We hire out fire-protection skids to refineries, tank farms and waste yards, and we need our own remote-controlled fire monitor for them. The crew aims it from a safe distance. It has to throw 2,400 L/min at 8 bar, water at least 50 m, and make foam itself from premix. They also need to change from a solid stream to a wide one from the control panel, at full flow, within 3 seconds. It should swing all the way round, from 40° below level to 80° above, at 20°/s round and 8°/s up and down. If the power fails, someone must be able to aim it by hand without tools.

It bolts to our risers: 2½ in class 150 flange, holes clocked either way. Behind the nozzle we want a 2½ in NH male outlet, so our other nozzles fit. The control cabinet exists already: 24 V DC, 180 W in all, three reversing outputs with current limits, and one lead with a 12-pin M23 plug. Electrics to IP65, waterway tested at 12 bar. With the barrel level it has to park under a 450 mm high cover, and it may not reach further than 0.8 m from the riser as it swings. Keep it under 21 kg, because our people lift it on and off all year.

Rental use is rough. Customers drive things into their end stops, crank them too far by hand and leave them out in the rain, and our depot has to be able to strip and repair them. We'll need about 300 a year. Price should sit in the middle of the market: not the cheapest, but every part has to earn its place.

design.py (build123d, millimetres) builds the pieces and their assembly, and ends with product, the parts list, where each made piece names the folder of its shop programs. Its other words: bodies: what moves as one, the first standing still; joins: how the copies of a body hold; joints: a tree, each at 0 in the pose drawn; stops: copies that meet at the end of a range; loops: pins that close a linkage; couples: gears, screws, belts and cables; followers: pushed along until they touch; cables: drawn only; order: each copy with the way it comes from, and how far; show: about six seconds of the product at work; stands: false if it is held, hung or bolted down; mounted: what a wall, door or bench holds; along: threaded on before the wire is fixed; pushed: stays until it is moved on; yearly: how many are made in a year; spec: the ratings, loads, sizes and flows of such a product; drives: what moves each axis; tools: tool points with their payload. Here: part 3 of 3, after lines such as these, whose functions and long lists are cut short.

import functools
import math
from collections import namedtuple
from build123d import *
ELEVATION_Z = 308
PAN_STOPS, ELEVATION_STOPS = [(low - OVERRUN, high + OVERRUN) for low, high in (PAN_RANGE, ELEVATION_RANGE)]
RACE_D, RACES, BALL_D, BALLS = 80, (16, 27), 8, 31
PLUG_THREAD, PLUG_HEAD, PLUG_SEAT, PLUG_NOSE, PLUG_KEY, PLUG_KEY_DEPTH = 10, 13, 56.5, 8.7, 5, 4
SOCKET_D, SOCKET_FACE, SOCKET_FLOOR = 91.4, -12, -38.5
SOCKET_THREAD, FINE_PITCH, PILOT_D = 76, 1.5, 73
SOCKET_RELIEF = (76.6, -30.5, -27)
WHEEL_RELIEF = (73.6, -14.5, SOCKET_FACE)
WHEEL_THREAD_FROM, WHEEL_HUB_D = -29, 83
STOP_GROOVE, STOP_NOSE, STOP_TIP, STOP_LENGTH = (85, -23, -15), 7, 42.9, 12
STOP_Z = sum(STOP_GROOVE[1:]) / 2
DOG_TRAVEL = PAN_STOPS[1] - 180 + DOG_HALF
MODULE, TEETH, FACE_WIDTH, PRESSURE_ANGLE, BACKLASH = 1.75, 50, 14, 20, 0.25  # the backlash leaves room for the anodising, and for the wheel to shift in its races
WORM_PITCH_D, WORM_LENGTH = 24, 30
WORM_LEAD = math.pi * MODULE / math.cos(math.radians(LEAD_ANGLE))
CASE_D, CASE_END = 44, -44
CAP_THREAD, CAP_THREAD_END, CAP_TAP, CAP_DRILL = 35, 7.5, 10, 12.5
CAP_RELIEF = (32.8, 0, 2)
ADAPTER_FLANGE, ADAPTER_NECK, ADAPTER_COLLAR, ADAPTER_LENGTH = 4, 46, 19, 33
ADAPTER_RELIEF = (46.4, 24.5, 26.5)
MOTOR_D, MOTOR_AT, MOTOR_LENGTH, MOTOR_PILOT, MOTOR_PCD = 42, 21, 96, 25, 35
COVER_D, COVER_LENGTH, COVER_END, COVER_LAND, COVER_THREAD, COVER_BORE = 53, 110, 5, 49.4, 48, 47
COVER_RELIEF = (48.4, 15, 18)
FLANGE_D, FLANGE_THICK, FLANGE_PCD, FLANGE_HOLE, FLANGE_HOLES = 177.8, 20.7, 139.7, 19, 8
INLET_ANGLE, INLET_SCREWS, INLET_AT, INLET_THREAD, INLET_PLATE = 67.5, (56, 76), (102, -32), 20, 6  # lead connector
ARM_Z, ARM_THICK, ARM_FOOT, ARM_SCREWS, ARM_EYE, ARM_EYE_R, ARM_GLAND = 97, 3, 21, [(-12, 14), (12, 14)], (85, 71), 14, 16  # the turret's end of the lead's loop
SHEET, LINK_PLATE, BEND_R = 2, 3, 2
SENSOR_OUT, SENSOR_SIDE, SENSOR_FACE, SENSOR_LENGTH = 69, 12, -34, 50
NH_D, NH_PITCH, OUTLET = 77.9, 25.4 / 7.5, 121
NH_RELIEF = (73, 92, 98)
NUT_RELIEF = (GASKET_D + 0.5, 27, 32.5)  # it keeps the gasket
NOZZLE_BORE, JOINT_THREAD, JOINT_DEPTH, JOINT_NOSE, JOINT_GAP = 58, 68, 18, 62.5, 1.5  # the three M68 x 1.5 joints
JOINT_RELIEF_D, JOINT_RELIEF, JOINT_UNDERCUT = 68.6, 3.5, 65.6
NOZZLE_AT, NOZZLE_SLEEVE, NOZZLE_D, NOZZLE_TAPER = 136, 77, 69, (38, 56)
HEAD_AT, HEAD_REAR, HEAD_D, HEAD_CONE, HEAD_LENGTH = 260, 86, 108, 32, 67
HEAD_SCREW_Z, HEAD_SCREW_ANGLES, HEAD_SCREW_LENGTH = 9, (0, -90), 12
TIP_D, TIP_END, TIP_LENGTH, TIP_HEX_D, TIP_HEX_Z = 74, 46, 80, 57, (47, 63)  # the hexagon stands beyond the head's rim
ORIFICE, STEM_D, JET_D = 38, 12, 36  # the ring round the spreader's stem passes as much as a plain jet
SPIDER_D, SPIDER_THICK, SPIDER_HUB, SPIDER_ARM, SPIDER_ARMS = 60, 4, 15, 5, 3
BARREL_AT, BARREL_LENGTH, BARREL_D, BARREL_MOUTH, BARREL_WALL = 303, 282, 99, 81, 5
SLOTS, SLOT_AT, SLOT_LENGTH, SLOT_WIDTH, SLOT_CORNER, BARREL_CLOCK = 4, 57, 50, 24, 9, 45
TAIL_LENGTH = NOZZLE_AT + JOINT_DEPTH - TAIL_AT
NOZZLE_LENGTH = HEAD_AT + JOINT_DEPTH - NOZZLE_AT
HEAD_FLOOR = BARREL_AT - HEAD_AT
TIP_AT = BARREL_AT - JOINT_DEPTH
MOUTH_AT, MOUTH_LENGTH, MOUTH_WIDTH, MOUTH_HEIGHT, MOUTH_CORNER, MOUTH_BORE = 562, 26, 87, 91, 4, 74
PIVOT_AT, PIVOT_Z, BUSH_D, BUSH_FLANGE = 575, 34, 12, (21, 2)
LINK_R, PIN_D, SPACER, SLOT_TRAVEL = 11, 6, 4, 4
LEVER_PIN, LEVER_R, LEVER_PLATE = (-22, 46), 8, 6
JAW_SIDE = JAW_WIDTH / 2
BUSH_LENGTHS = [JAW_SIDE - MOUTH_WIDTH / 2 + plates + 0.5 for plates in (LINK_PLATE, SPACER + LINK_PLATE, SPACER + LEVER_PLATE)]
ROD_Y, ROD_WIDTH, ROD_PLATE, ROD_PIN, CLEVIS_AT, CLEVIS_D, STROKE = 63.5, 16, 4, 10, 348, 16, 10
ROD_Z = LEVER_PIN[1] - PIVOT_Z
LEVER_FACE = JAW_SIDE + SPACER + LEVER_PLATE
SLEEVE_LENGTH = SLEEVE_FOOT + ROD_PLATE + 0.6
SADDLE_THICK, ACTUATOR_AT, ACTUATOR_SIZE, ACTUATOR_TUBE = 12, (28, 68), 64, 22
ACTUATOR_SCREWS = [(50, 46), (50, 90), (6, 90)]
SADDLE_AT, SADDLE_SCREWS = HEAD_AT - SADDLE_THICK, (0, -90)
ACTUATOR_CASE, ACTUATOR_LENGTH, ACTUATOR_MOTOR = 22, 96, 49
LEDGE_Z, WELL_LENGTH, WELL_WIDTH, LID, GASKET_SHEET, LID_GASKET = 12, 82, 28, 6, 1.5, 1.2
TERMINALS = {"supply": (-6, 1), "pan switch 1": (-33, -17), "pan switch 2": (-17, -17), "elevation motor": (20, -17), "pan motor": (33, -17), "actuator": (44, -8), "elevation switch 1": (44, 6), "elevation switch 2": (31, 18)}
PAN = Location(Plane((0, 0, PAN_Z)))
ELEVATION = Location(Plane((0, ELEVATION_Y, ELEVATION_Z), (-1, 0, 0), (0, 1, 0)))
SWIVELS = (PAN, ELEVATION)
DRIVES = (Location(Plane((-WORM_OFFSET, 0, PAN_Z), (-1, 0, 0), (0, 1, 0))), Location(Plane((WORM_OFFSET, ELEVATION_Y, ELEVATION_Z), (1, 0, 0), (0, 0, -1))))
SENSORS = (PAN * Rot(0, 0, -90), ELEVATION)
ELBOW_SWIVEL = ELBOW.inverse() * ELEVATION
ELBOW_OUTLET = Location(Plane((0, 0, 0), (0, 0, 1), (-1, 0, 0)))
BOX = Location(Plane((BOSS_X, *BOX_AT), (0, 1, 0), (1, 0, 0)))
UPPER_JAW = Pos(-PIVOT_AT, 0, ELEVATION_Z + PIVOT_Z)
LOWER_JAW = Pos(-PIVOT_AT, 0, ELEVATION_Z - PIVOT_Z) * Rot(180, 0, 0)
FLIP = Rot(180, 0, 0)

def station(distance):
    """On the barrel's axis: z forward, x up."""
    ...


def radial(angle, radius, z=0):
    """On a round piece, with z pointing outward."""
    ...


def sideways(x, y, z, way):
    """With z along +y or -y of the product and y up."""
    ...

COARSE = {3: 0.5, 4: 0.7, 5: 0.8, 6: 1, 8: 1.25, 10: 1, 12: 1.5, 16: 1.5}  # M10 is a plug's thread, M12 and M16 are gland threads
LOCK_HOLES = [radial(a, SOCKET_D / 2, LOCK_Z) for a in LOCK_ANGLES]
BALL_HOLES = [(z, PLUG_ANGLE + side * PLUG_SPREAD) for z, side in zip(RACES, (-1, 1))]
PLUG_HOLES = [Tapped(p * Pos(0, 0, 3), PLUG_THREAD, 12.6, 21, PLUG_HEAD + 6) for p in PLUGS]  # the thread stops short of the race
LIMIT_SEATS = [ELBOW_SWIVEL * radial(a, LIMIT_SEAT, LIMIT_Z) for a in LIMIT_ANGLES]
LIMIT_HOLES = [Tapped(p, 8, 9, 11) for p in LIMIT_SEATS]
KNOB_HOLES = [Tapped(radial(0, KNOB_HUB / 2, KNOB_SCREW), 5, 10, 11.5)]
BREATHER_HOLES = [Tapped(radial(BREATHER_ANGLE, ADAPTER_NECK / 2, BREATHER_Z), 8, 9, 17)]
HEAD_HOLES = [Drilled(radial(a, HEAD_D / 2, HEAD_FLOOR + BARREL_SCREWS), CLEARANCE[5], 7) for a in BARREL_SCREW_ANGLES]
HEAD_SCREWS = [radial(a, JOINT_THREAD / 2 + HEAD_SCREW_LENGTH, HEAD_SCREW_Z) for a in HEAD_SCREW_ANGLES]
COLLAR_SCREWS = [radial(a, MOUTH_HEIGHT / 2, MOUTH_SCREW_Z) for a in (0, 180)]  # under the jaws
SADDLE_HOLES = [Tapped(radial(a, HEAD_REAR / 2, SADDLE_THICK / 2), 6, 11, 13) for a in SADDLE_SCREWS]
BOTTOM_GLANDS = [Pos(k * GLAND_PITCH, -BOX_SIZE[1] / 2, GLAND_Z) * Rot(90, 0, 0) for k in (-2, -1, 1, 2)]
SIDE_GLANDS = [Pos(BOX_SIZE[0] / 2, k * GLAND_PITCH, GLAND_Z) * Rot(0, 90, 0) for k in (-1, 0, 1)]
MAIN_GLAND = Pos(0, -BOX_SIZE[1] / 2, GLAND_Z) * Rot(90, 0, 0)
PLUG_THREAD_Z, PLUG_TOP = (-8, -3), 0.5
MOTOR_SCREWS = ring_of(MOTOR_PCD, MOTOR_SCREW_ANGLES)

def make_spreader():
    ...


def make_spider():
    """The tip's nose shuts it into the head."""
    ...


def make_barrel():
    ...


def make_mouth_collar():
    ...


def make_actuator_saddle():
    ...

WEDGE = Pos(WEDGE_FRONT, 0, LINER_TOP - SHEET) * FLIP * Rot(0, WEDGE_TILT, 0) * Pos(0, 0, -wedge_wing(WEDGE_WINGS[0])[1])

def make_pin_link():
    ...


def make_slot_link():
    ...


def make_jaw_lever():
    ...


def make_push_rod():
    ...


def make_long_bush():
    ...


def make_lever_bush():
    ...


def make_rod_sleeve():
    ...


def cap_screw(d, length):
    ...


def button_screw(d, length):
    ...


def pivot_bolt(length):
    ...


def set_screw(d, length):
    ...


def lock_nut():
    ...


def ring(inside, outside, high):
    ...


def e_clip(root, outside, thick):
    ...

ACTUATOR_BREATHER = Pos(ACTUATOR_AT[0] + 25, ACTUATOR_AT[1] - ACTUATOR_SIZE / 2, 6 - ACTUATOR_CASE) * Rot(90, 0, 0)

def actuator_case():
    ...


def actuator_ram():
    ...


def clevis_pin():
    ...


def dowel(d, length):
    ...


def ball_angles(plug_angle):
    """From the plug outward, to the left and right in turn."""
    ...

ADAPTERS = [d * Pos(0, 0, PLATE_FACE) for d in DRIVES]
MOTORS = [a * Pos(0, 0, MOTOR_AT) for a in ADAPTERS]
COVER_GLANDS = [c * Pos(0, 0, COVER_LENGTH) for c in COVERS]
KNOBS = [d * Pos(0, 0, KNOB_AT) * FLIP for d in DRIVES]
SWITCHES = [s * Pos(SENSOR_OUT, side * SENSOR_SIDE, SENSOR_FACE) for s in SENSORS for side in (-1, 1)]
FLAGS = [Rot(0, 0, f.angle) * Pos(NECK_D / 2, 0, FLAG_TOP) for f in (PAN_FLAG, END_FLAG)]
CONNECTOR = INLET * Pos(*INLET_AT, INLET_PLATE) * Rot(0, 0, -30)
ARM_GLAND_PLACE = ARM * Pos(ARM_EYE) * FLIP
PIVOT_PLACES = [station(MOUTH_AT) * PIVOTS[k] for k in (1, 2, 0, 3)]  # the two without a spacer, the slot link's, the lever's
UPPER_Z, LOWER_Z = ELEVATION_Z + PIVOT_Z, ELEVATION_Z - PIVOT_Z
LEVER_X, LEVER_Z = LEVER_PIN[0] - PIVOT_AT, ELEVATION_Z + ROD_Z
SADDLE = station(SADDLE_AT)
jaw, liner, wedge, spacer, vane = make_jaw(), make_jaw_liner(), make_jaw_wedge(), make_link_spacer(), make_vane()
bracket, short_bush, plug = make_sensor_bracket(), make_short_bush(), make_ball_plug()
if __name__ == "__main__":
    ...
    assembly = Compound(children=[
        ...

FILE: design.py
        station(TIP_AT - SPIDER_THICK) * make_spider(),  # Spider-1
        station(TIP_AT) * make_spreader(),  # Spreader-1
        station(TIP_AT - SPIDER_THICK) * FLIP * cap_screw(6, 16),  # Spreader screw-1
        station(BARREL_AT) * Rot(0, 0, BARREL_CLOCK) * make_barrel(),  # Barrel-1
        *[station(HEAD_AT) * h.place * button_screw(5, 10) for h in HEAD_HOLES],  # Barrel screw
        station(MOUTH_AT) * make_mouth_collar(),  # Mouth collar-1
        *[station(MOUTH_AT) * p * button_screw(5, 10) for p in COLLAR_SCREWS],  # Collar screw
        SADDLE * make_actuator_saddle(),  # Actuator saddle-1
        *[SADDLE * radial(a, NOZZLE_D / 2 - 0.05 + 8, SADDLE_THICK / 2) * set_screw(6, 8) for a in SADDLE_SCREWS],  # Saddle screw
        SADDLE * actuator_case(),  # Jaw actuator-1
        SADDLE * Pos(ROD_Z, ROD_Y) * actuator_ram(),  # Jaw actuator ram-1
        *[SADDLE * Pos(x, y, SADDLE_THICK) * cap_screw(5, 20) for x, y in ACTUATOR_SCREWS],  # Actuator screw
        sideways(-CLEVIS_AT, ROD_Y - ROD_PLATE / 2, LEVER_Z, 1) * make_push_rod(),  # Push rod-1
        sideways(-CLEVIS_AT, ROD_Y + 6, LEVER_Z, 1) * clevis_pin(),  # Clevis pin-1
        sideways(-CLEVIS_AT, ROD_Y + 6 - 12.92, LEVER_Z, 1) * Rot(0, 0, -90) * e_clip(5, 11, 0.7),  # Clevis clip-1
        *[j * jaw for j in (UPPER_JAW, LOWER_JAW)],  # Jaw
        *[j * liner for j in (UPPER_JAW, LOWER_JAW)],  # Jaw liner
        *[j * WEDGE * wedge for j in (UPPER_JAW, LOWER_JAW)],  # Jaw wedge
        sideways(-PIVOT_AT, -JAW_SIDE, LOWER_Z, -1) * make_pin_link(),  # Pin link-1
        sideways(-PIVOT_AT, -JAW_SIDE, ELEVATION_Z, -1) * dowel(PIN_D, 8),  # Link pin-1
        *[sideways(-PIVOT_AT, side * JAW_SIDE, z, side) * spacer for side, z in ((-1, UPPER_Z), (1, LOWER_Z))],  # Link spacer
        sideways(-PIVOT_AT, -JAW_SIDE - SPACER, UPPER_Z, -1) * make_slot_link(),  # Slot link-1
        sideways(-PIVOT_AT, JAW_SIDE + SPACER, LOWER_Z, 1) * make_jaw_lever(),  # Jaw lever-1
        sideways(LEVER_X, LEVER_FACE, LEVER_Z, 1) * make_rod_sleeve(),  # Rod sleeve-1
        sideways(LEVER_X, LEVER_FACE - LEVER_PLATE, LEVER_Z, -1) * button_screw(6, 25),  # Lever screw-1
        sideways(LEVER_X, LEVER_FACE + SLEEVE_LENGTH, LEVER_Z, 1) * ring(6.4, 12, 1.6),  # Lever washer-1
        sideways(LEVER_X, LEVER_FACE + SLEEVE_LENGTH + 1.6, LEVER_Z, 1) * lock_nut(),  # Lever nut-1
        *[p * short_bush for p in PIVOT_PLACES[:2]],  # Short bush
        PIVOT_PLACES[2] * make_long_bush(),  # Long bush-1
        PIVOT_PLACES[3] * make_lever_bush(),  # Lever bush-1
        *[p * Pos(0, 0, BUSH_LENGTHS[0] + BUSH_FLANGE[1]) * pivot_bolt(16) for p in PIVOT_PLACES[:2]],  # Short pivot screw
        PIVOT_PLACES[2] * Pos(0, 0, BUSH_LENGTHS[1] + BUSH_FLANGE[1]) * pivot_bolt(20),  # Long pivot screw-1

        PIVOT_PLACES[3] * Pos(0, 0, BUSH_LENGTHS[2] + BUSH_FLANGE[1]) * pivot_bolt(25),  # Lever pivot screw-1
    ])


# ---------------------------------------------------------------- Product
DARK, PALE, BRIGHT, ANODISED = "#3c3c3e paint", "#d9d9d9 paint", "stainless steel", "#3c3c3e anodised aluminium"
CAST, WROUGHT, STAINLESS, FERRITIC = "aluminium A356", "aluminium 6061-T6", "stainless steel 304", "stainless steel 430"


def made(name, material, finish, **more):
    return {name: {"folder": name.lower().replace(" ", "_"), "material": material, "finish": finish, **more}}


def fastener(name, size, finish=BRIGHT):
    return {name: {"bought": size, "material": STAINLESS, "finish": finish}}


def seal(name, size):
    return {name: {"bought": size, "material": "rubber NBR", "finish": "black rubber"}}


def thread(male, d, pitch, z0, z1, place=Location()):
    return {"male": male, "d": d, "pitch": pitch, "from": point(place, z0), "to": point(place, z1)}


def point(place, z=0, x=0, y=0):
    return [round(v, 3) for v in (place * Pos(x, y, z)).position]


def way(place, z=1, x=0, y=0):
    return [round(v, 5) for v in (place * Pos(x, y, z)).position - place.position]


def copies(name, first, last=None):
    return [f"{name}-{k}" for k in range(first, (last or first) + 1)]


def share(name, axis, count=1):
    """The copies that belong to the pan (0) or the elevation (1)."""
    return copies(name, axis * count + 1, (axis + 1) * count)


def put(what, direction=None, travel=30, **more):
    return {"put": [what] if isinstance(what, str) else what, **({"from": direction, "travel": travel} if direction else {}), **more}


def screws(name, places, first=1, travel=30):
    return [put(f"{name}-{first + k}", way(p), travel) for k, p in enumerate(places)]


def group(name, *steps):
    return {"group": name, "steps": list(steps)}


def socket_threads(place):
    return [thread(False, SOCKET_THREAD, FINE_PITCH, SOCKET_FACE, SOCKET_RELIEF[2], place)]


def joint_thread(male, z, way=1):
    ends = (JOINT_GAP, JOINT_DEPTH - 2.5) if male else (0, JOINT_DEPTH - JOINT_RELIEF)
    return thread(male, JOINT_THREAD, FINE_PITCH, *[z + way * e for e in ends])


def gear_motor_pieces(axis, rating):
    unit = {"bought": f"planetary gear motor 42 mm, 24 V {rating}, keyed shaft", "material": "steel C45", "finish": "zinc steel"}
    return {f"{axis} motor": {**unit, "grams": 700, "threads": [thread(False, 4, 0.7, 0, 11, p) for p in MOTOR_SCREWS]}, f"{axis} motor shaft": {**unit, "grams": 12}}


ACTUATOR_FORCE = 1500
ACTUATOR = f"linear actuator 24 V 1.5 A, {ACTUATOR_FORCE} N, 4 mm/s, 10 mm stroke, self-locking, with end switches, IP66"
pieces = {
    **made("Base", CAST, ANODISED, threads=socket_threads(PAN)),
    **made("Body", CAST, ANODISED, threads=[*[thread(False, CAP_THREAD, FINE_PITCH, CASE_END, CASE_END + CAP_TAP, d) for d in DRIVES], *[thread(False, h.size, COARSE[h.size], 0, -h.thread, h.place) for h in PLUG_HOLES]]),
    **made("Elbow", CAST, ANODISED, threads=[*socket_threads(ELBOW_SWIVEL), thread(True, NH_D, NH_PITCH, OUTLET, NH_RELIEF[2], ELBOW_OUTLET), *[thread(False, h.size, COARSE[h.size], 0, -h.thread, h.place) for h in LIMIT_HOLES]]),
    **made("Elbow cover", WROUGHT, ANODISED),
    **made("Worm wheel", "aluminium 7075-T6", ANODISED, threads=[thread(True, SOCKET_THREAD, FINE_PITCH, WHEEL_THREAD_FROM, WHEEL_RELIEF[1])]),
    **made("Worm", STAINLESS, BRIGHT),
    **made("Worm cap", WROUGHT, ANODISED, threads=[thread(True, CAP_THREAD, FINE_PITCH, CAP_THREAD_END, CAP_RELIEF[2])]),
    **made("Knob", STAINLESS, DARK),
    **made("Motor adapter", WROUGHT, ANODISED, threads=[thread(True, COVER_THREAD, 1, ADAPTER_LENGTH, ADAPTER_RELIEF[2])]),
    **made("Motor cover", STAINLESS, DARK, threads=[thread(False, COVER_THREAD, 1, 7, COVER_RELIEF[1])]),
    **made("Cover end", STAINLESS, DARK),
    **made("Sensor bracket", STAINLESS, DARK),
    **made("Pan flag", FERRITIC, BRIGHT),
    **made("End flag", FERRITIC, BRIGHT),
    **made("Connector plate", STAINLESS, DARK),
    **made("Junction box", WROUGHT, ANODISED),
    **made("Box lid", WROUGHT, ANODISED),
    **made("Box gasket", "rubber EPDM", "black rubber"),
    **made("Junction board", "FR4", "green plastic"),
    **made("Coupling nut", WROUGHT, ANODISED, threads=[thread(False, NH_D, NH_PITCH, 0, NUT_RELIEF[1])]),
    **made("Coupling tail", WROUGHT, ANODISED, threads=[joint_thread(True, TAIL_LENGTH, -1)]),
    **made("Nozzle body", WROUGHT, ANODISED, threads=[joint_thread(False, 0), joint_thread(True, NOZZLE_LENGTH, -1)]),
    **made("Vane", STAINLESS, BRIGHT),
    **made("Nozzle head", WROUGHT, ANODISED, threads=[joint_thread(False, 0), joint_thread(False, HEAD_FLOOR, -1)]),
    **made("Nozzle tip", WROUGHT, ANODISED, threads=[joint_thread(True, 0)]),
    **made("Barrel", WROUGHT, PALE),
    **made("Mouth collar", STAINLESS, PALE),
    **made("Actuator saddle", WROUGHT, ANODISED),
    **{k: v for name in ("Jaw", "Jaw liner", "Jaw wedge", "Pin link", "Slot link", "Jaw lever", "Link spacer", "Push rod") for k, v in made(name, STAINLESS, PALE).items()},
    **{k: v for name in ("Short bush", "Long bush", "Lever bush", "Rod sleeve") for k, v in made(name, "phosphor bronze", "nickel").items()},
    **made("Ball plug", STAINLESS, BRIGHT, threads=[thread(True, PLUG_THREAD, COARSE[PLUG_THREAD], *PLUG_THREAD_Z)]),
    **made("Stop dog", "phosphor bronze", "bronze"),
    **made("Cable arm", STAINLESS, DARK),
    **made("Spreader", WROUGHT, ANODISED),
    **made("Spider", STAINLESS, BRIGHT),
    **gear_motor_pieces("Pan", "60 W 3.2 A, 19:1, 200 rpm, 2.3 N m"),
    **gear_motor_pieces("Elevation", "50 W 2.7 A, 46:1, 83 rpm, 4.3 N m"),
    "Jaw actuator": {"bought": ACTUATOR, "material": WROUGHT, "finish": DARK, "grams": 950,
                     "threads": [*[thread(False, 5, 0.8, 0, -10, Pos(x, y)) for x, y in ACTUATOR_SCREWS], thread(False, 8, 1.25, 0, -8, ACTUATOR_BREATHER)]},
    "Jaw actuator ram": {"bought": ACTUATOR, "material": STAINLESS, "finish": BRIGHT, "grams": 110},
    # The elbow's lugs pass near the elevation switches, so these answer to iron only; flags and limit bolts are of magnetic stainless
    "Limit switch": {"bought": "inductive proximity switch M8x1, ferrous only, 10 to 30 V PNP normally closed, 2.5 mm, IP67", "material": STAINLESS, "finish": BRIGHT, "grams": 16, "threads": [thread(True, 8, 1, 0, SENSOR_LENGTH - 3)]},
    "Connector": {"bought": "right-angle bulkhead connector M23, 12 pins, 8 A, keyed, IP67", "material": "zinc", "finish": "black plastic", "grams": 110, "threads": [thread(True, INLET_THREAD, 1.5, 0, -14)]},
    "Connector nut": {"bought": "lock nut M20x1.5", "material": STAINLESS, "finish": BRIGHT, "threads": [thread(False, INLET_THREAD, 1.5, 0, 4)]},
    "Grease nipple": {"bought": "grease nipple M6 with dust cap", "material": STAINLESS, "finish": "#2a62b0 plastic", "grams": 5, "threads": [thread(True, 6, 1, 0, -5)]},
    "Breather": {"bought": "membrane breather plug M8, IP67", "material": STAINLESS, "finish": BRIGHT, "threads": [thread(True, 8, 1.25, 0, -6)]},
    "Gland": {"bought": "GLAND M12", "finish": "black plastic"},
    "Main gland": {"bought": "GLAND M16", "finish": "black plastic"},
    "Gland nut": {"bought": "lock nut M16x1.5", "material": STAINLESS, "finish": BRIGHT, "threads": [thread(False, ARM_GLAND, 1.5, 0, 4)]},
    **{f"Bearing {name} ring": {"bought": "angular contact ball bearing 7002 B, 15x32x9, 40 degrees", "material": "bearing steel 100Cr6", "finish": "steel", "grams": grams} for name, grams in (("inner", 9), ("outer", 22))},
    **seal("Lip seal", "rotary shaft seal 15x24x5"),
    **seal("Swivel seal", "ORING 70x3"),
    **seal("Dust seal", "ORING 87x2.5"),
    **seal("Pilot seal", "ORING 70x2"),
    **seal("Cover seal", "ORING 47x1.5"),
    **seal("Adapter seal", "ORING 44x1.5"),
    **seal("Elbow cover seal", "ORING 22x2"),
    **seal("Nozzle seal", "ORING 63x2"),
    **seal("Coupling gasket", "hose coupling gasket 2 1/2 in NH, 65.1x81x4.8"),
    "Ball": {"bought": "ground polymer ball 8 mm, PAI", "material": "PAI", "finish": "#5a4a28 plastic", "grams": 0.38},  # steel would dent the aluminium races
    "Stop pin": {"bought": "dog-point set screw ISO 4028 M10x1x12", "material": STAINLESS, "finish": BRIGHT, "threads": [thread(True, 10, 1, 0, 5.5 - STOP_LENGTH)]},
    **fastener("Stop screw", "ISO4762 M8x10"),
    **fastener("Arm screw", "ISO7380 M5x10"),
    **fastener("Wheel lock screw", "ISO4026 M6x6"),
    **fastener("Knob screw", "ISO4026 M5x8"),
    **fastener("Pan adapter screw", "ISO4762 M4x25"),
    **fastener("Elevation adapter screw", "ISO4762 M4x20"),
    **fastener("Inner adapter screw", "ISO4762 M4x12"),
    **fastener("Motor screw", "ISO4762 M4x25"),
    **fastener("Bracket screw", "ISO7380 M5x10"),
    **fastener("Switch nut", "ISO4035 M8x1"),
    **fastener("Flag screw", "ISO4762 M4x6"),
    **fastener("End flag screw", "ISO4762 M4x8"),
    **fastener("Drain plug", "ISO4026 M6x6", "blackened steel"),
    "Gauge plug": {"bought": "pipe plug DIN 906 M10x1", "material": STAINLESS, "finish": "blackened steel", "threads": [thread(True, 10, 1, 0, -8)]},
    **fastener("Plate screw", "ISO7380 M5x16"),
    **fastener("Box washer", "bonded sealing washer M5, 5.7x10x1, with an NBR lip"),
    **fastener("Box screw", "ISO4762 M5x12"),
    **fastener("Board screw", "ISO4762 M3x8"),
    **fastener("Lid screw", "ISO7380 M4x16"),
    **fastener("Elbow cover screw", "ISO7380 M4x12"),
    "Limit bolt": {"bought": "ISO4762 M8x20", "material": "stainless steel 420", "finish": BRIGHT},
    **fastener("Limit nut", "ISO4032 M8"),
    "Head screw": {"bought": "nylon-tipped set screw M6x12", "material": STAINLESS, "finish": BRIGHT, "threads": [thread(True, 6, 1, 0, -HEAD_SCREW_LENGTH)]},
    **fastener("Spreader screw", "ISO4762 M6x16"),
    **fastener("Barrel screw", "ISO7380 M5x10"),
    **fastener("Collar screw", "ISO7380 M5x10"),
    **fastener("Saddle screw", "ISO4026 M6x8"),
    **fastener("Actuator screw", "ISO4762 M5x20"),
    "Clevis pin": {"bought": "grooved clevis pin 6x15, marine bronze", "material": "phosphor bronze", "finish": "nickel"},
    **fastener("Clevis clip", "DIN6799 5"),
    **fastener("Link pin", "ISO2338 6x8"),
    **fastener("Lever screw", "ISO7380 M6x25"),
    **fastener("Lever washer", "ISO7089 M6"),
    **fastener("Lever nut", "ISO7040 M6"),
    **fastener("Short pivot screw", "ISO4017 M8x16"),
    **fastener("Long pivot screw", "ISO4017 M8x20"),
    **fastener("Lever pivot screw", "ISO4017 M8x25"),
}

AXES = ("Pan", "Elevation")


def wheel_copies(axis):
    return [*[c for name in ("Worm wheel", "Swivel seal", "Dust seal", "Pilot seal") for c in share(name, axis)], *share("Wheel lock screw", axis, 2)]


def worm_copies(axis):
    return [*share("Worm", axis), *share("Bearing inner ring", axis, 2), *share("Knob", axis), *share("Knob screw", axis), f"{AXES[axis]} motor shaft-1"]


def all_of(counts):
    return [c for name, count in counts.items() for c in copies(name, 1, count)]


bodies = {
    "base": [*wheel_copies(0), *all_of({"Base": 1, "Pan flag": 1, "Flag screw": 1, "End flag": 1, "End flag screw": 2, "Drain plug": 2, "Connector plate": 1, "Plate screw": 2, "Connector": 1, "Connector nut": 1})],
    # The balls are listed with the turret; they really roll round at half its speed
    "turret": all_of({"Body": 1, "Ball": 4 * BALLS, "Ball plug": 4, "Bearing outer ring": 4, "Worm cap": 2, "Lip seal": 4, "Grease nipple": 2, "Motor adapter": 2, "Pan adapter screw": 2, "Elevation adapter screw": 2, "Inner adapter screw": 4,
                      "Pan motor": 1, "Elevation motor": 1, "Motor screw": 8, "Cover seal": 2, "Adapter seal": 2, "Motor cover": 2, "Cover end": 2, "Breather": 2, "Gland": 9, "Main gland": 2, "Sensor bracket": 2, "Bracket screw": 4, "Limit switch": 4,
                      "Switch nut": 8, "Junction box": 1, "Box washer": 2, "Box screw": 2, "Junction board": 1, "Board screw": 4, "Box gasket": 1, "Box lid": 1, "Lid screw": 4,
                      "Stop pin": 1, "Stop screw": 1, "Cable arm": 1, "Gland nut": 1, "Arm screw": 2}),
    "stop dog": ["Stop dog-1"],
    "head": [*wheel_copies(1), "Breather-3",
             *all_of({"Elbow": 1, "Elbow cover": 1, "Elbow cover seal": 1, "Elbow cover screw": 4, "Gauge plug": 1, "Limit bolt": 2, "Limit nut": 2, "Coupling nut": 1, "Coupling gasket": 1, "Coupling tail": 1, "Nozzle body": 1,
                      "Vane": 2, "Nozzle seal": 3, "Nozzle head": 1, "Nozzle tip": 1, "Barrel": 1, "Barrel screw": 4, "Mouth collar": 1, "Collar screw": 2, "Actuator saddle": 1, "Saddle screw": 2, "Jaw actuator": 1,
                      "Head screw": 2, "Spider": 1, "Spreader": 1, "Spreader screw": 1, "Actuator screw": 3, "Short bush": 2, "Long bush": 1, "Lever bush": 1, "Short pivot screw": 2, "Long pivot screw": 1, "Lever pivot screw": 1})],
    "pan worm": worm_copies(0),
    "elevation worm": worm_copies(1),
    "ram": ["Jaw actuator ram-1", "Clevis pin-1", "Clevis clip-1"],
    "push rod": ["Push rod-1"],
    "upper jaw": ["Jaw-1", "Jaw liner-1", "Jaw wedge-1", "Link spacer-1", "Slot link-1"],
    "lower jaw": ["Jaw-2", "Jaw liner-2", "Jaw wedge-2", "Pin link-1", "Link pin-1", "Link spacer-2", "Jaw lever-1", "Rod sleeve-1", "Lever screw-1", "Lever washer-1", "Lever nut-1"],
}

UP, DOWN, NEAR, FAR, FORWARD, BACK = [0, 0, 1], [0, 0, -1], [0, -1, 0], [0, 1, 0], [-1, 0, 0], [1, 0, 0]


def wheel_steps(axis):
    inward, n = way(SWIVELS[axis]), axis + 1
    return [
        group(f"wheel {n}", put(f"Worm wheel-{n}"), put(f"Swivel seal-{n}", inward, 10), put(f"Pilot seal-{n}", way(SWIVELS[axis], -1), 10)),
        put(f"Dust seal-{n}", inward, 25),
        put(f"@wheel {n}", inward, 35),
        *screws("Wheel lock screw", [SWIVELS[axis] * p for p in LOCK_HOLES], 2 * axis + 1),
    ]


def rings(k):
    return [f"Bearing inner ring-{k}", f"Bearing outer ring-{k}"]


def drive_steps(axis):
    """The wheel's throat can't pass the worm: the worm is screwed in through the teeth, into the bearing that went in before the wheel."""
    drive, n, name = DRIVES[axis], axis + 1, AXES[axis]
    motor_side, knob_side = way(drive), way(drive, -1)
    return [
        put(f"Worm-{n}", path=[way(drive, -WORM_LENGTH), way(drive, -80)], lead=WORM_LEAD, at=point(drive)),
        put(rings(2 * n - 1), knob_side, 55),
        group(f"cap {n}", put(f"Worm cap-{n}"), put(f"Lip seal-{n}", motor_side, 15)),
        put(f"@cap {n}", knob_side, 45),
        group(f"motor {n}", put(f"Motor adapter-{n}"), put(f"Lip seal-{n + 2}", motor_side, 40), put(f"Cover seal-{n}", motor_side, 16),
              put([f"{name} motor-1", f"{name} motor shaft-1"], motor_side, 40), put(share("Motor screw", axis, 4), knob_side, 35),
              put(f"Breather-{n}", way(ADAPTERS[axis] * BREATHER_HOLES[0].place), 15), put(f"Adapter seal-{n}", knob_side, 10)),
        put(f"@motor {n}", motor_side, 25),
        put(copies(f"{name} adapter screw", 1, 2) + share("Inner adapter screw", axis, 2), motor_side, 30),
        group(f"cover {n}", put(f"Motor cover-{n}"), put(f"Cover end-{n}", motor_side, 10)),
        put(f"@cover {n}", motor_side, 105),
        put(f"Gland-{n}", motor_side, 12),
        put(f"Knob-{n}", knob_side, 30),
        put(f"Knob screw-{n}", way(KNOBS[axis] * KNOB_HOLES[0].place), 15),
        put(f"Grease nipple-{n}", way(drive, 0, 1), 15),
    ]


def ball_steps(axis):
    """Each ball goes in at the plug's hole and is run round the race; the farthest goes first."""
    swivel, steps = SWIVELS[axis], []
    for row, (z, plug) in enumerate(BALL_HOLES, 2 * axis):
        outward = way(swivel * radial(plug, 0))
        for k, angle in reversed(list(enumerate(ball_angles(plug)))):
            turn = {"turn": {"at": point(swivel, z), "axis": way(swivel), "angle": round(plug - angle, 3)}} if k else {}
            steps.append(put(f"Ball-{row * BALLS + k + 1}", outward, 25, **turn))
        steps.append(put(f"Ball plug-{row + 1}", outward, 15))
    return steps


def switch_steps(axis):
    inward, outward = way(SENSORS[axis]), way(SENSORS[axis], 0, 1)
    return [
        put(share("Sensor bracket", axis), outward, 20),
        put(share("Bracket screw", axis, 2), outward, 20),
        group(f"switch {2 * axis + 1}", put(f"Limit switch-{2 * axis + 1}"), put(f"Switch nut-{2 * axis + 1}", inward, 35)),
        group(f"switch {2 * axis + 2}", put(f"Limit switch-{2 * axis + 2}"), put(f"Switch nut-{2 * axis + 2}", inward, 35)),
        *[put(f"@switch {2 * axis + k}", inward, 30) for k in (1, 2)],
        put(copies("Switch nut", 2 * axis + 5, 2 * axis + 6), way(SENSORS[axis], -1), 22),
    ]


order = [
    put("Base-1"),
    put("Stop dog-1", UP, 20),
    *wheel_steps(0),
    put(copies("Drain plug", 1, 2), FORWARD, 15),
    put("Pan flag-1", way(FLAGS[0], 0, 1), 20),
    put("Flag screw-1", way(FLAGS[0], 0, 1), 15),
    put("End flag-1", way(FLAGS[1], 0, 1), 20),
    put(copies("End flag screw", 1, 2), way(FLAGS[1], 0, 1), 15),
    group("inlet", put("Connector plate-1"), put("Connector-1", UP, 25), put("Connector nut-1", DOWN, 20)),
    put("@inlet", UP, 20),
    put(copies("Plate screw", 1, 2), UP, 20),
    group("turret", put("Body-1"), put("Stop screw-1", NEAR, 15), *[put(rings(2 * n), way(d, -1), 85) for n, d in enumerate(DRIVES, 1)], *switch_steps(0), *switch_steps(1),
          group("elbow", put("Elbow-1"), *wheel_steps(1),
                group("elbow cover", put("Elbow cover-1"), put("Elbow cover seal-1", FAR, 10)), put("@elbow cover", NEAR, 15), put(copies("Elbow cover screw", 1, 4), NEAR, 20), put("Gauge plug-1", UP, 15),
                *[step for k, p in enumerate(LIMIT_SEATS, 1) for step in (group(f"limit {k}", put(f"Limit bolt-{k}"), put(f"Limit nut-{k}", way(p, -1), 15)), put(f"@limit {k}", way(p), 15))]),
          put("@elbow", NEAR, 80), *ball_steps(1), *drive_steps(1)),
    put("@turret", UP, 80),
    *ball_steps(0),
    put("Stop pin-1", FAR, 20),
    *drive_steps(0),
    group("arm", put("Cable arm-1"), put("Main gland-2", DOWN, 15), put("Gland nut-1", UP, 10)),
    put("@arm", FAR, 10),
    put(copies("Arm screw", 1, 2), FAR, 15),
    group("box", put("Junction box-1"), *screws("Gland", [BOX * g for g in BOTTOM_GLANDS + SIDE_GLANDS], 3, 15), put("Main gland-1", DOWN, 15)),
    put("@box", BACK, 30),
    put(copies("Box washer", 1, 2), BACK, 45),
    put(copies("Box screw", 1, 2), BACK, 55),
    put("Junction board-1", BACK, 45),
    put(copies("Board screw", 1, 4), BACK, 45),
    put("Box gasket-1", BACK, 10),
    put("Box lid-1", BACK, 10),
    put(copies("Lid screw", 1, 4), BACK, 20),
    group("nozzle", put("Nozzle body-1"),
          group("vanes", put("Vane-1"), put("Vane-2", BACK, 85)), put("@vanes", BACK, 105),
          group("union", put("Coupling tail-1"), put("Coupling nut-1", FORWARD, 65), put("Nozzle seal-1", FORWARD, 10)), put("@union", BACK, 25), put("Coupling gasket-1", BACK, 35),
          group("actuator", put(["Jaw actuator-1", "Jaw actuator ram-1"]), put("Actuator saddle-1", FORWARD, 115), put(copies("Actuator screw", 1, 3), FORWARD, 25), put("Breather-3", NEAR, 12)),
          put("@actuator", FORWARD, 130), *screws("Saddle screw", [SADDLE * h.place for h in SADDLE_HOLES], travel=20),
          put("Nozzle seal-2", FORWARD, 10), put("Nozzle head-1", FORWARD, 30), *screws("Head screw", [station(HEAD_AT) * p for p in HEAD_SCREWS], travel=15),
          group("spreader", put("Spreader-1"), put("Spider-1", BACK, 10), put("Spreader screw-1", BACK, 20)), put("@spreader", FORWARD, 60),
          group("tip", put("Nozzle tip-1"), put("Nozzle seal-3", BACK, 10)), put("@tip", FORWARD, 110),
          put("Barrel-1", FORWARD, 95), *screws("Barrel screw", [station(HEAD_AT) * h.place for h in HEAD_HOLES], travel=15),
          put("Mouth collar-1", FORWARD, 30), put("Collar screw-1", UP, 15), put("Collar screw-2", DOWN, 15)),
    put("@nozzle", FORWARD, 40),
    group("lower jaw", group("lower liner", put("Jaw liner-2"), put("Jaw wedge-2", UP, 35)), put("@lower liner"), put("Jaw-2", DOWN, 35), put("Link spacer-2", FAR, 10), put("Jaw lever-1", FAR, 10),
          group("pin link", put("Pin link-1"), put("Link pin-1", NEAR, 12)), put("@pin link", NEAR, 10),
          put("Lever screw-1", NEAR, 30), put("Rod sleeve-1", FAR, 25), put("Push rod-1", FAR, 20), put("Lever washer-1", FAR, 15), put("Lever nut-1", FAR, 15)),
    group("upper jaw", group("upper liner", put("Jaw liner-1"), put("Jaw wedge-1", DOWN, 35)), put("@upper liner"), put("Jaw-1", UP, 35), put("Link spacer-1", NEAR, 10), put("Slot link-1", NEAR, 10)),
    group("jaws", put("@lower jaw"), {"put": ["@upper jaw"], "path": [[0, -6, 0], [0, 0, 50]]}),
    put("@jaws", FORWARD, 45),
    *screws("Short bush", PIVOT_PLACES[:2], travel=15),
    put("Long bush-1", NEAR, 15),
    put("Lever bush-1", FAR, 18),
    *screws("Short pivot screw", PIVOT_PLACES[:2]),
    put("Long pivot screw-1", NEAR),
    put("Lever pivot screw-1", FAR),
    put("Clevis pin-1", FAR, 20),
    put("Clevis clip-1", DOWN, 15),
]


def into_box(gland_place, terminal):
    """Through a gland and down to the plug on the board."""
    place = BOX * gland_place
    return [["turret", point(place, 27), way(place, -1)], ["turret", point(place, -9), way(place, -1)], ["turret", point(BOX, LEDGE_Z + 10, *TERMINALS[terminal])]]


def lead(d, *through, finish="black rubber"):
    return {"d": d, "finish": finish, "through": [stop if isinstance(stop, list) else ["turret", list(stop)] for stop in through]}


def from_motor(axis):
    return [["turret", point(MOTORS[axis], MOTOR_LENGTH), way(MOTORS[axis])], ["turret", point(COVER_GLANDS[axis], 23), way(MOTORS[axis])]]


def from_switch(k):
    return [["turret", point(SWITCHES[k], SENSOR_LENGTH + z), way(SWITCHES[k])] for z in (0, 6)]


ACTUATOR_LEAD = point(SADDLE, -ACTUATOR_LENGTH - 12, *ACTUATOR_AT)
cables = [
    lead(5, *from_motor(0), ["turret", [-38, 215, 108], BACK], (50, 200, 98), (120, 200, 100), (126, 220, 146), *into_box(BOTTOM_GLANDS[3], "pan motor")),
    lead(5, *from_motor(1), ["turret", [76, 78, 91], [0.95, 0.3, 0]], (120, 118, 112), (106, 188, 156), *into_box(BOTTOM_GLANDS[2], "elevation motor")),
    lead(5, ["head", ACTUATOR_LEAD, BACK], ["head", [-116, 90, 336], FAR], ["turret", [-10, 232, 308], [0.7, 0.7, 0]], (47, 282, 268), ["turret", [63, 289, 246], [0.8, 0, -0.6]], *into_box(SIDE_GLANDS[0], "actuator")),
    lead(3, *from_switch(0), (6, -58, 150), (44, -28, 156), (66, 22, 154), (90, 74, 154), (87, 130, 168), *into_box(BOTTOM_GLANDS[0], "pan switch 1"), finish="grey plastic"),
    lead(3, *from_switch(1), (24, -56, 146), (49, -26, 150), (70, 21, 149), (95, 74, 149), (89, 146, 165), *into_box(BOTTOM_GLANDS[1], "pan switch 2"), finish="grey plastic"),
    lead(3, *from_switch(2), (-58, 165, 288), (-12, 232, 274), ["turret", [59, 288, 262], BACK], *into_box(SIDE_GLANDS[1], "elevation switch 1"), finish="grey plastic"),
    lead(3, *from_switch(3), (-56, 165, 305), (-10, 230, 288), ["turret", [59, 288, 282], BACK], *into_box(SIDE_GLANDS[2], "elevation switch 2"), finish="grey plastic"),
    lead(9, ["base", point(CONNECTOR, 16, 34), way(CONNECTOR, 0, 1)], ["base", [240, 225, 34], [0.7, 0.7, 0]], ["base", [190, 275, 34], [-0.7, -0.7, 0]],
         *[["turret", point(ARM_GLAND_PLACE, z), UP] for z in (27, -9)], ["turret", [82, 156, 148], [-0.1, 0.9, 0.4]], *into_box(MAIN_GLAND, "supply")),
]

product = {
    "name": "Remote-controlled water and foam monitor",
    "yearly": 300,
    "pieces": pieces,
    "bodies": bodies,
    "joins": [
        *[[f"Bearing inner ring-{k}", f"Worm-{(k + 1) // 2}", "press"] for k in range(1, 5)],  # a sleeve through the motor's pilot bore backs ring and worm while they are pressed
        *[[f"Bearing outer ring-{k}", "Body-1", "press"] for k in range(1, 5)],  # they slide in and out with the worm case warmed to 80 C
        ["Worm wheel-1", "Base-1", "glue"],  # retaining compound on pilot and thread carries the torque; the lock screws back it up
        ["Worm wheel-2", "Elbow-1", "glue"],
        *[[f"Drain plug-{k}", "Base-1", "glue"] for k in (1, 2)],  # thread sealant
        ["Gauge plug-1", "Elbow-1", "glue"],  # thread sealant on a taper thread, which is drawn parallel
        # Medium thread locker, which a key undoes. Every other screw without a lock nut has it too, with no join of its own
        *[[screw, "Body-1", "glue"] for screw in all_of({"Ball plug": 4, "Stop pin": 1})],
        ["Coupling tail-1", "Nozzle body-1", "glue"],
        *[[f"Worm cap-{k}", "Body-1", "glue"] for k in (1, 2)],
        *[[f"Knob screw-{k}", f"Knob-{k}", "glue"] for k in (1, 2)],
        *[[screw, "Mouth collar-1", "glue"] for screw in all_of({"Short pivot screw": 2, "Long pivot screw": 1, "Lever pivot screw": 1})],
        *[[f"Cover end-{k}", f"Motor cover-{k}", "weld"] for k in (1, 2)],  # TIG, dressed flush
        *[[f"Lip seal-{k}", f"Worm cap-{k}", "press"] for k in (1, 2)],
        *[[f"Lip seal-{k + 2}", f"Motor adapter-{k}", "press"] for k in (1, 2)],
        *[[f"Jaw liner-{k}", f"{other}-{k}", "weld"] for k in (1, 2) for other in ("Jaw", "Jaw wedge")],  # TIG, in a jig on the pivot holes
        ["Pin link-1", "Jaw-2", "weld"],
        ["Link pin-1", "Pin link-1", "weld"],
        *[[f"Link spacer-{k}", other, "weld"] for k, plate in ((1, "Slot link-1"), (2, "Jaw lever-1")) for other in (f"Jaw-{k}", plate)],
    ],
    "joints": [
        {"name": "pan", "type": "hinge", "on": "base", "moves": "turret", "at": point(PAN, sum(RACES) / 2), "axis": UP, "range": PAN_STOPS},
        {"name": "elevation", "type": "hinge", "on": "turret", "moves": "head", "at": point(ELEVATION, sum(RACES) / 2), "axis": FAR, "range": ELEVATION_STOPS},
        {"name": "stop dog", "type": "hinge", "on": "base", "moves": "stop dog", "at": point(PAN, STOP_Z), "axis": UP, "range": [-DOG_TRAVEL, DOG_TRAVEL]},
        {"name": "pan worm", "type": "hinge", "on": "turret", "moves": "pan worm", "at": point(DRIVES[0]), "axis": FAR},
        {"name": "elevation worm", "type": "hinge", "on": "turret", "moves": "elevation worm", "at": point(DRIVES[1]), "axis": UP},
        {"name": "jaws", "type": "slide", "on": "head", "moves": "ram", "at": [-CLEVIS_AT, ROD_Y, LEVER_Z], "axis": BACK, "range": [0, STROKE]},
        {"name": "clevis", "type": "hinge", "on": "ram", "moves": "push rod", "at": [-CLEVIS_AT, ROD_Y, LEVER_Z], "axis": FAR},
        {"name": "upper jaw", "type": "hinge", "on": "head", "moves": "upper jaw", "at": [-PIVOT_AT, 0, UPPER_Z], "axis": FAR},
        {"name": "lower jaw", "type": "hinge", "on": "head", "moves": "lower jaw", "at": [-PIVOT_AT, 0, LOWER_Z], "axis": FAR},
    ],
    "followers": [{"joint": "stop dog", "between": ["Stop dog-1", "Stop pin-1"], "pushed": True}],
    "stops": [
        *[{"joint": "pan", "at": at, "between": ["Stop dog-1", "Base-1"]} for at in PAN_STOPS],
        *[{"joint": "stop dog", "at": at, "between": ["Stop dog-1", "Base-1"]} for at in (-DOG_TRAVEL, DOG_TRAVEL)],
        *[{"joint": "elevation", "at": at, "between": ["Elbow-1", "Stop screw-1"]} for at in ELEVATION_STOPS],
    ],
    "loops": [
        {"between": ["push rod", "lower jaw"], "at": [LEVER_X, ROD_Y, LEVER_Z], "axis": FAR},
        {"between": ["upper jaw", "lower jaw"], "type": "slot", "at": [-PIVOT_AT, -JAW_SIDE - SPACER - LINK_PLATE / 2, ELEVATION_Z], "axis": FAR, "along": UP},
    ],
    "couples": [
        {"follows": "pan worm", "drive": "pan", "ratio": -TEETH, "between": ["Worm-1", "Worm wheel-1"]},
        {"follows": "elevation worm", "drive": "elevation", "ratio": TEETH, "between": ["Worm-2", "Worm wheel-2"]},
    ],
    "drives": [  # at most the motor's torque x 50 x 0.41; no drive has a brake: the worms and the actuator's screw lock themselves, and the bridges short the motors at rest
        {"joint": "pan", "by": ["Pan motor-1", "Pan motor shaft-1"], "rated": 47, "peak": 90, "speed": 24, "brake": True},
        {"joint": "elevation", "by": ["Elevation motor-1", "Elevation motor shaft-1"], "rated": 69, "peak": 120, "speed": 10, "brake": True},
        {"joint": "jaws", "by": ["Jaw actuator-1", "Jaw actuator ram-1"], "rated": ACTUATOR_FORCE, "peak": 1600, "speed": 4, "brake": True},
    ],
    # The monitor carries nothing: the payload is the water and foam in nozzle and barrel, taken at the mouth, and the jet's reaction stands under "loads"
    "tools": [{"on": "Mouth collar-1", "at": point(station(MOUTH_AT + MOUTH_LENGTH)), "payload_kg": 2}],
    # Supply: 24 V DC, 7.5 A, from the wall cabinet, which holds the three current-limited H-bridges, the stop button that cuts them, the joystick and the radio.
    # The 12-core lead (6 x 1 mm2, 6 x 0.25 mm2) runs from the base's connector, in a loop of 0.5 m, to the gland in the cable arm, and on to J1 of the junction board:
    #   pan motor, 3.2 A (6.1 A peak): bridge 1, J1.1 and 2, J2, 2 x 1 mm2
    #   elevation motor, 2.7 A (3.9 A peak): bridge 2, J1.3 and 4, J3, 2 x 1 mm2
    #   jaw actuator, 1.5 A (1.6 A peak): bridge 3, J1.5 and 6, J4, 2 x 1 mm2, with a loop about the elevation axis
    #   switch rail, 24 V, 0.1 A, fused on the board: J1.7 and 8; the four switches on J5 to J8, 3 x 0.25 mm2, report on J1.9 to 12, each pulled down and filtered
    # The switches are normally closed: a broken lead or a blown fuse reads as a limit. Each elevation switch sees one limit bolt and blocks that direction.
    # While the end flag covers both pan switches, the pan only creeps, on half its current: it may meet its stop from either side, and the cabinet need not know which.
    # Both ends of the loop lie below the flags, the switches and the pan drive. At a stop it lies half round the neck and takes 0.48 m; it is drawn for pan 0 and listed with the base
    # The leads end in screw plugs on the board and are tied to the S-bend; plugs and ties are not drawn
    "cables": cables,
    "order": order,
    "show": [
        {"move": {"elevation": 35, "pan": -40}, "seconds": 1.4},
        {"move": {"jaws": STROKE}, "seconds": 0.7},
        {"move": {"pan": 70}, "seconds": 1.5},
        {"move": {"elevation": 75, "jaws": 0}, "seconds": 1},
        {"move": {"elevation": -15, "pan": 0}, "seconds": 1.5},
        {"move": {"elevation": 0}, "seconds": 0.4},
    ],
    "stands": False,
    "mounted": ["Base-1"],
    "spec": {
        "grams": 18500,
        "volts": 24,
        "watts": 180,
        "ip": 65,
        "mates": [["Base-1", f"PCD {FLANGE_PCD}"]],
        "loads": [{"on": "Nozzle tip-1", "newtons": 1600, "way": BACK, "at": point(station(TIP_AT + TIP_LENGTH))}, {"in": "Body-1", "bar": 12}],
        "work": [{"drive": "jaws", "by": "motor", "out": "lower jaw", "travel": 12, "newtons": 46000, "rated": ACTUATOR_FORCE}],  # both jaws close against the full jet
        "flows": [{"of": "water", "bar": 8, "in": [0, 0, 3], "out": point(station(TIP_AT + TIP_LENGTH - 3), 0, (ORIFICE + STEM_D) / 4), "bore": JET_D - 1}],
    },
}
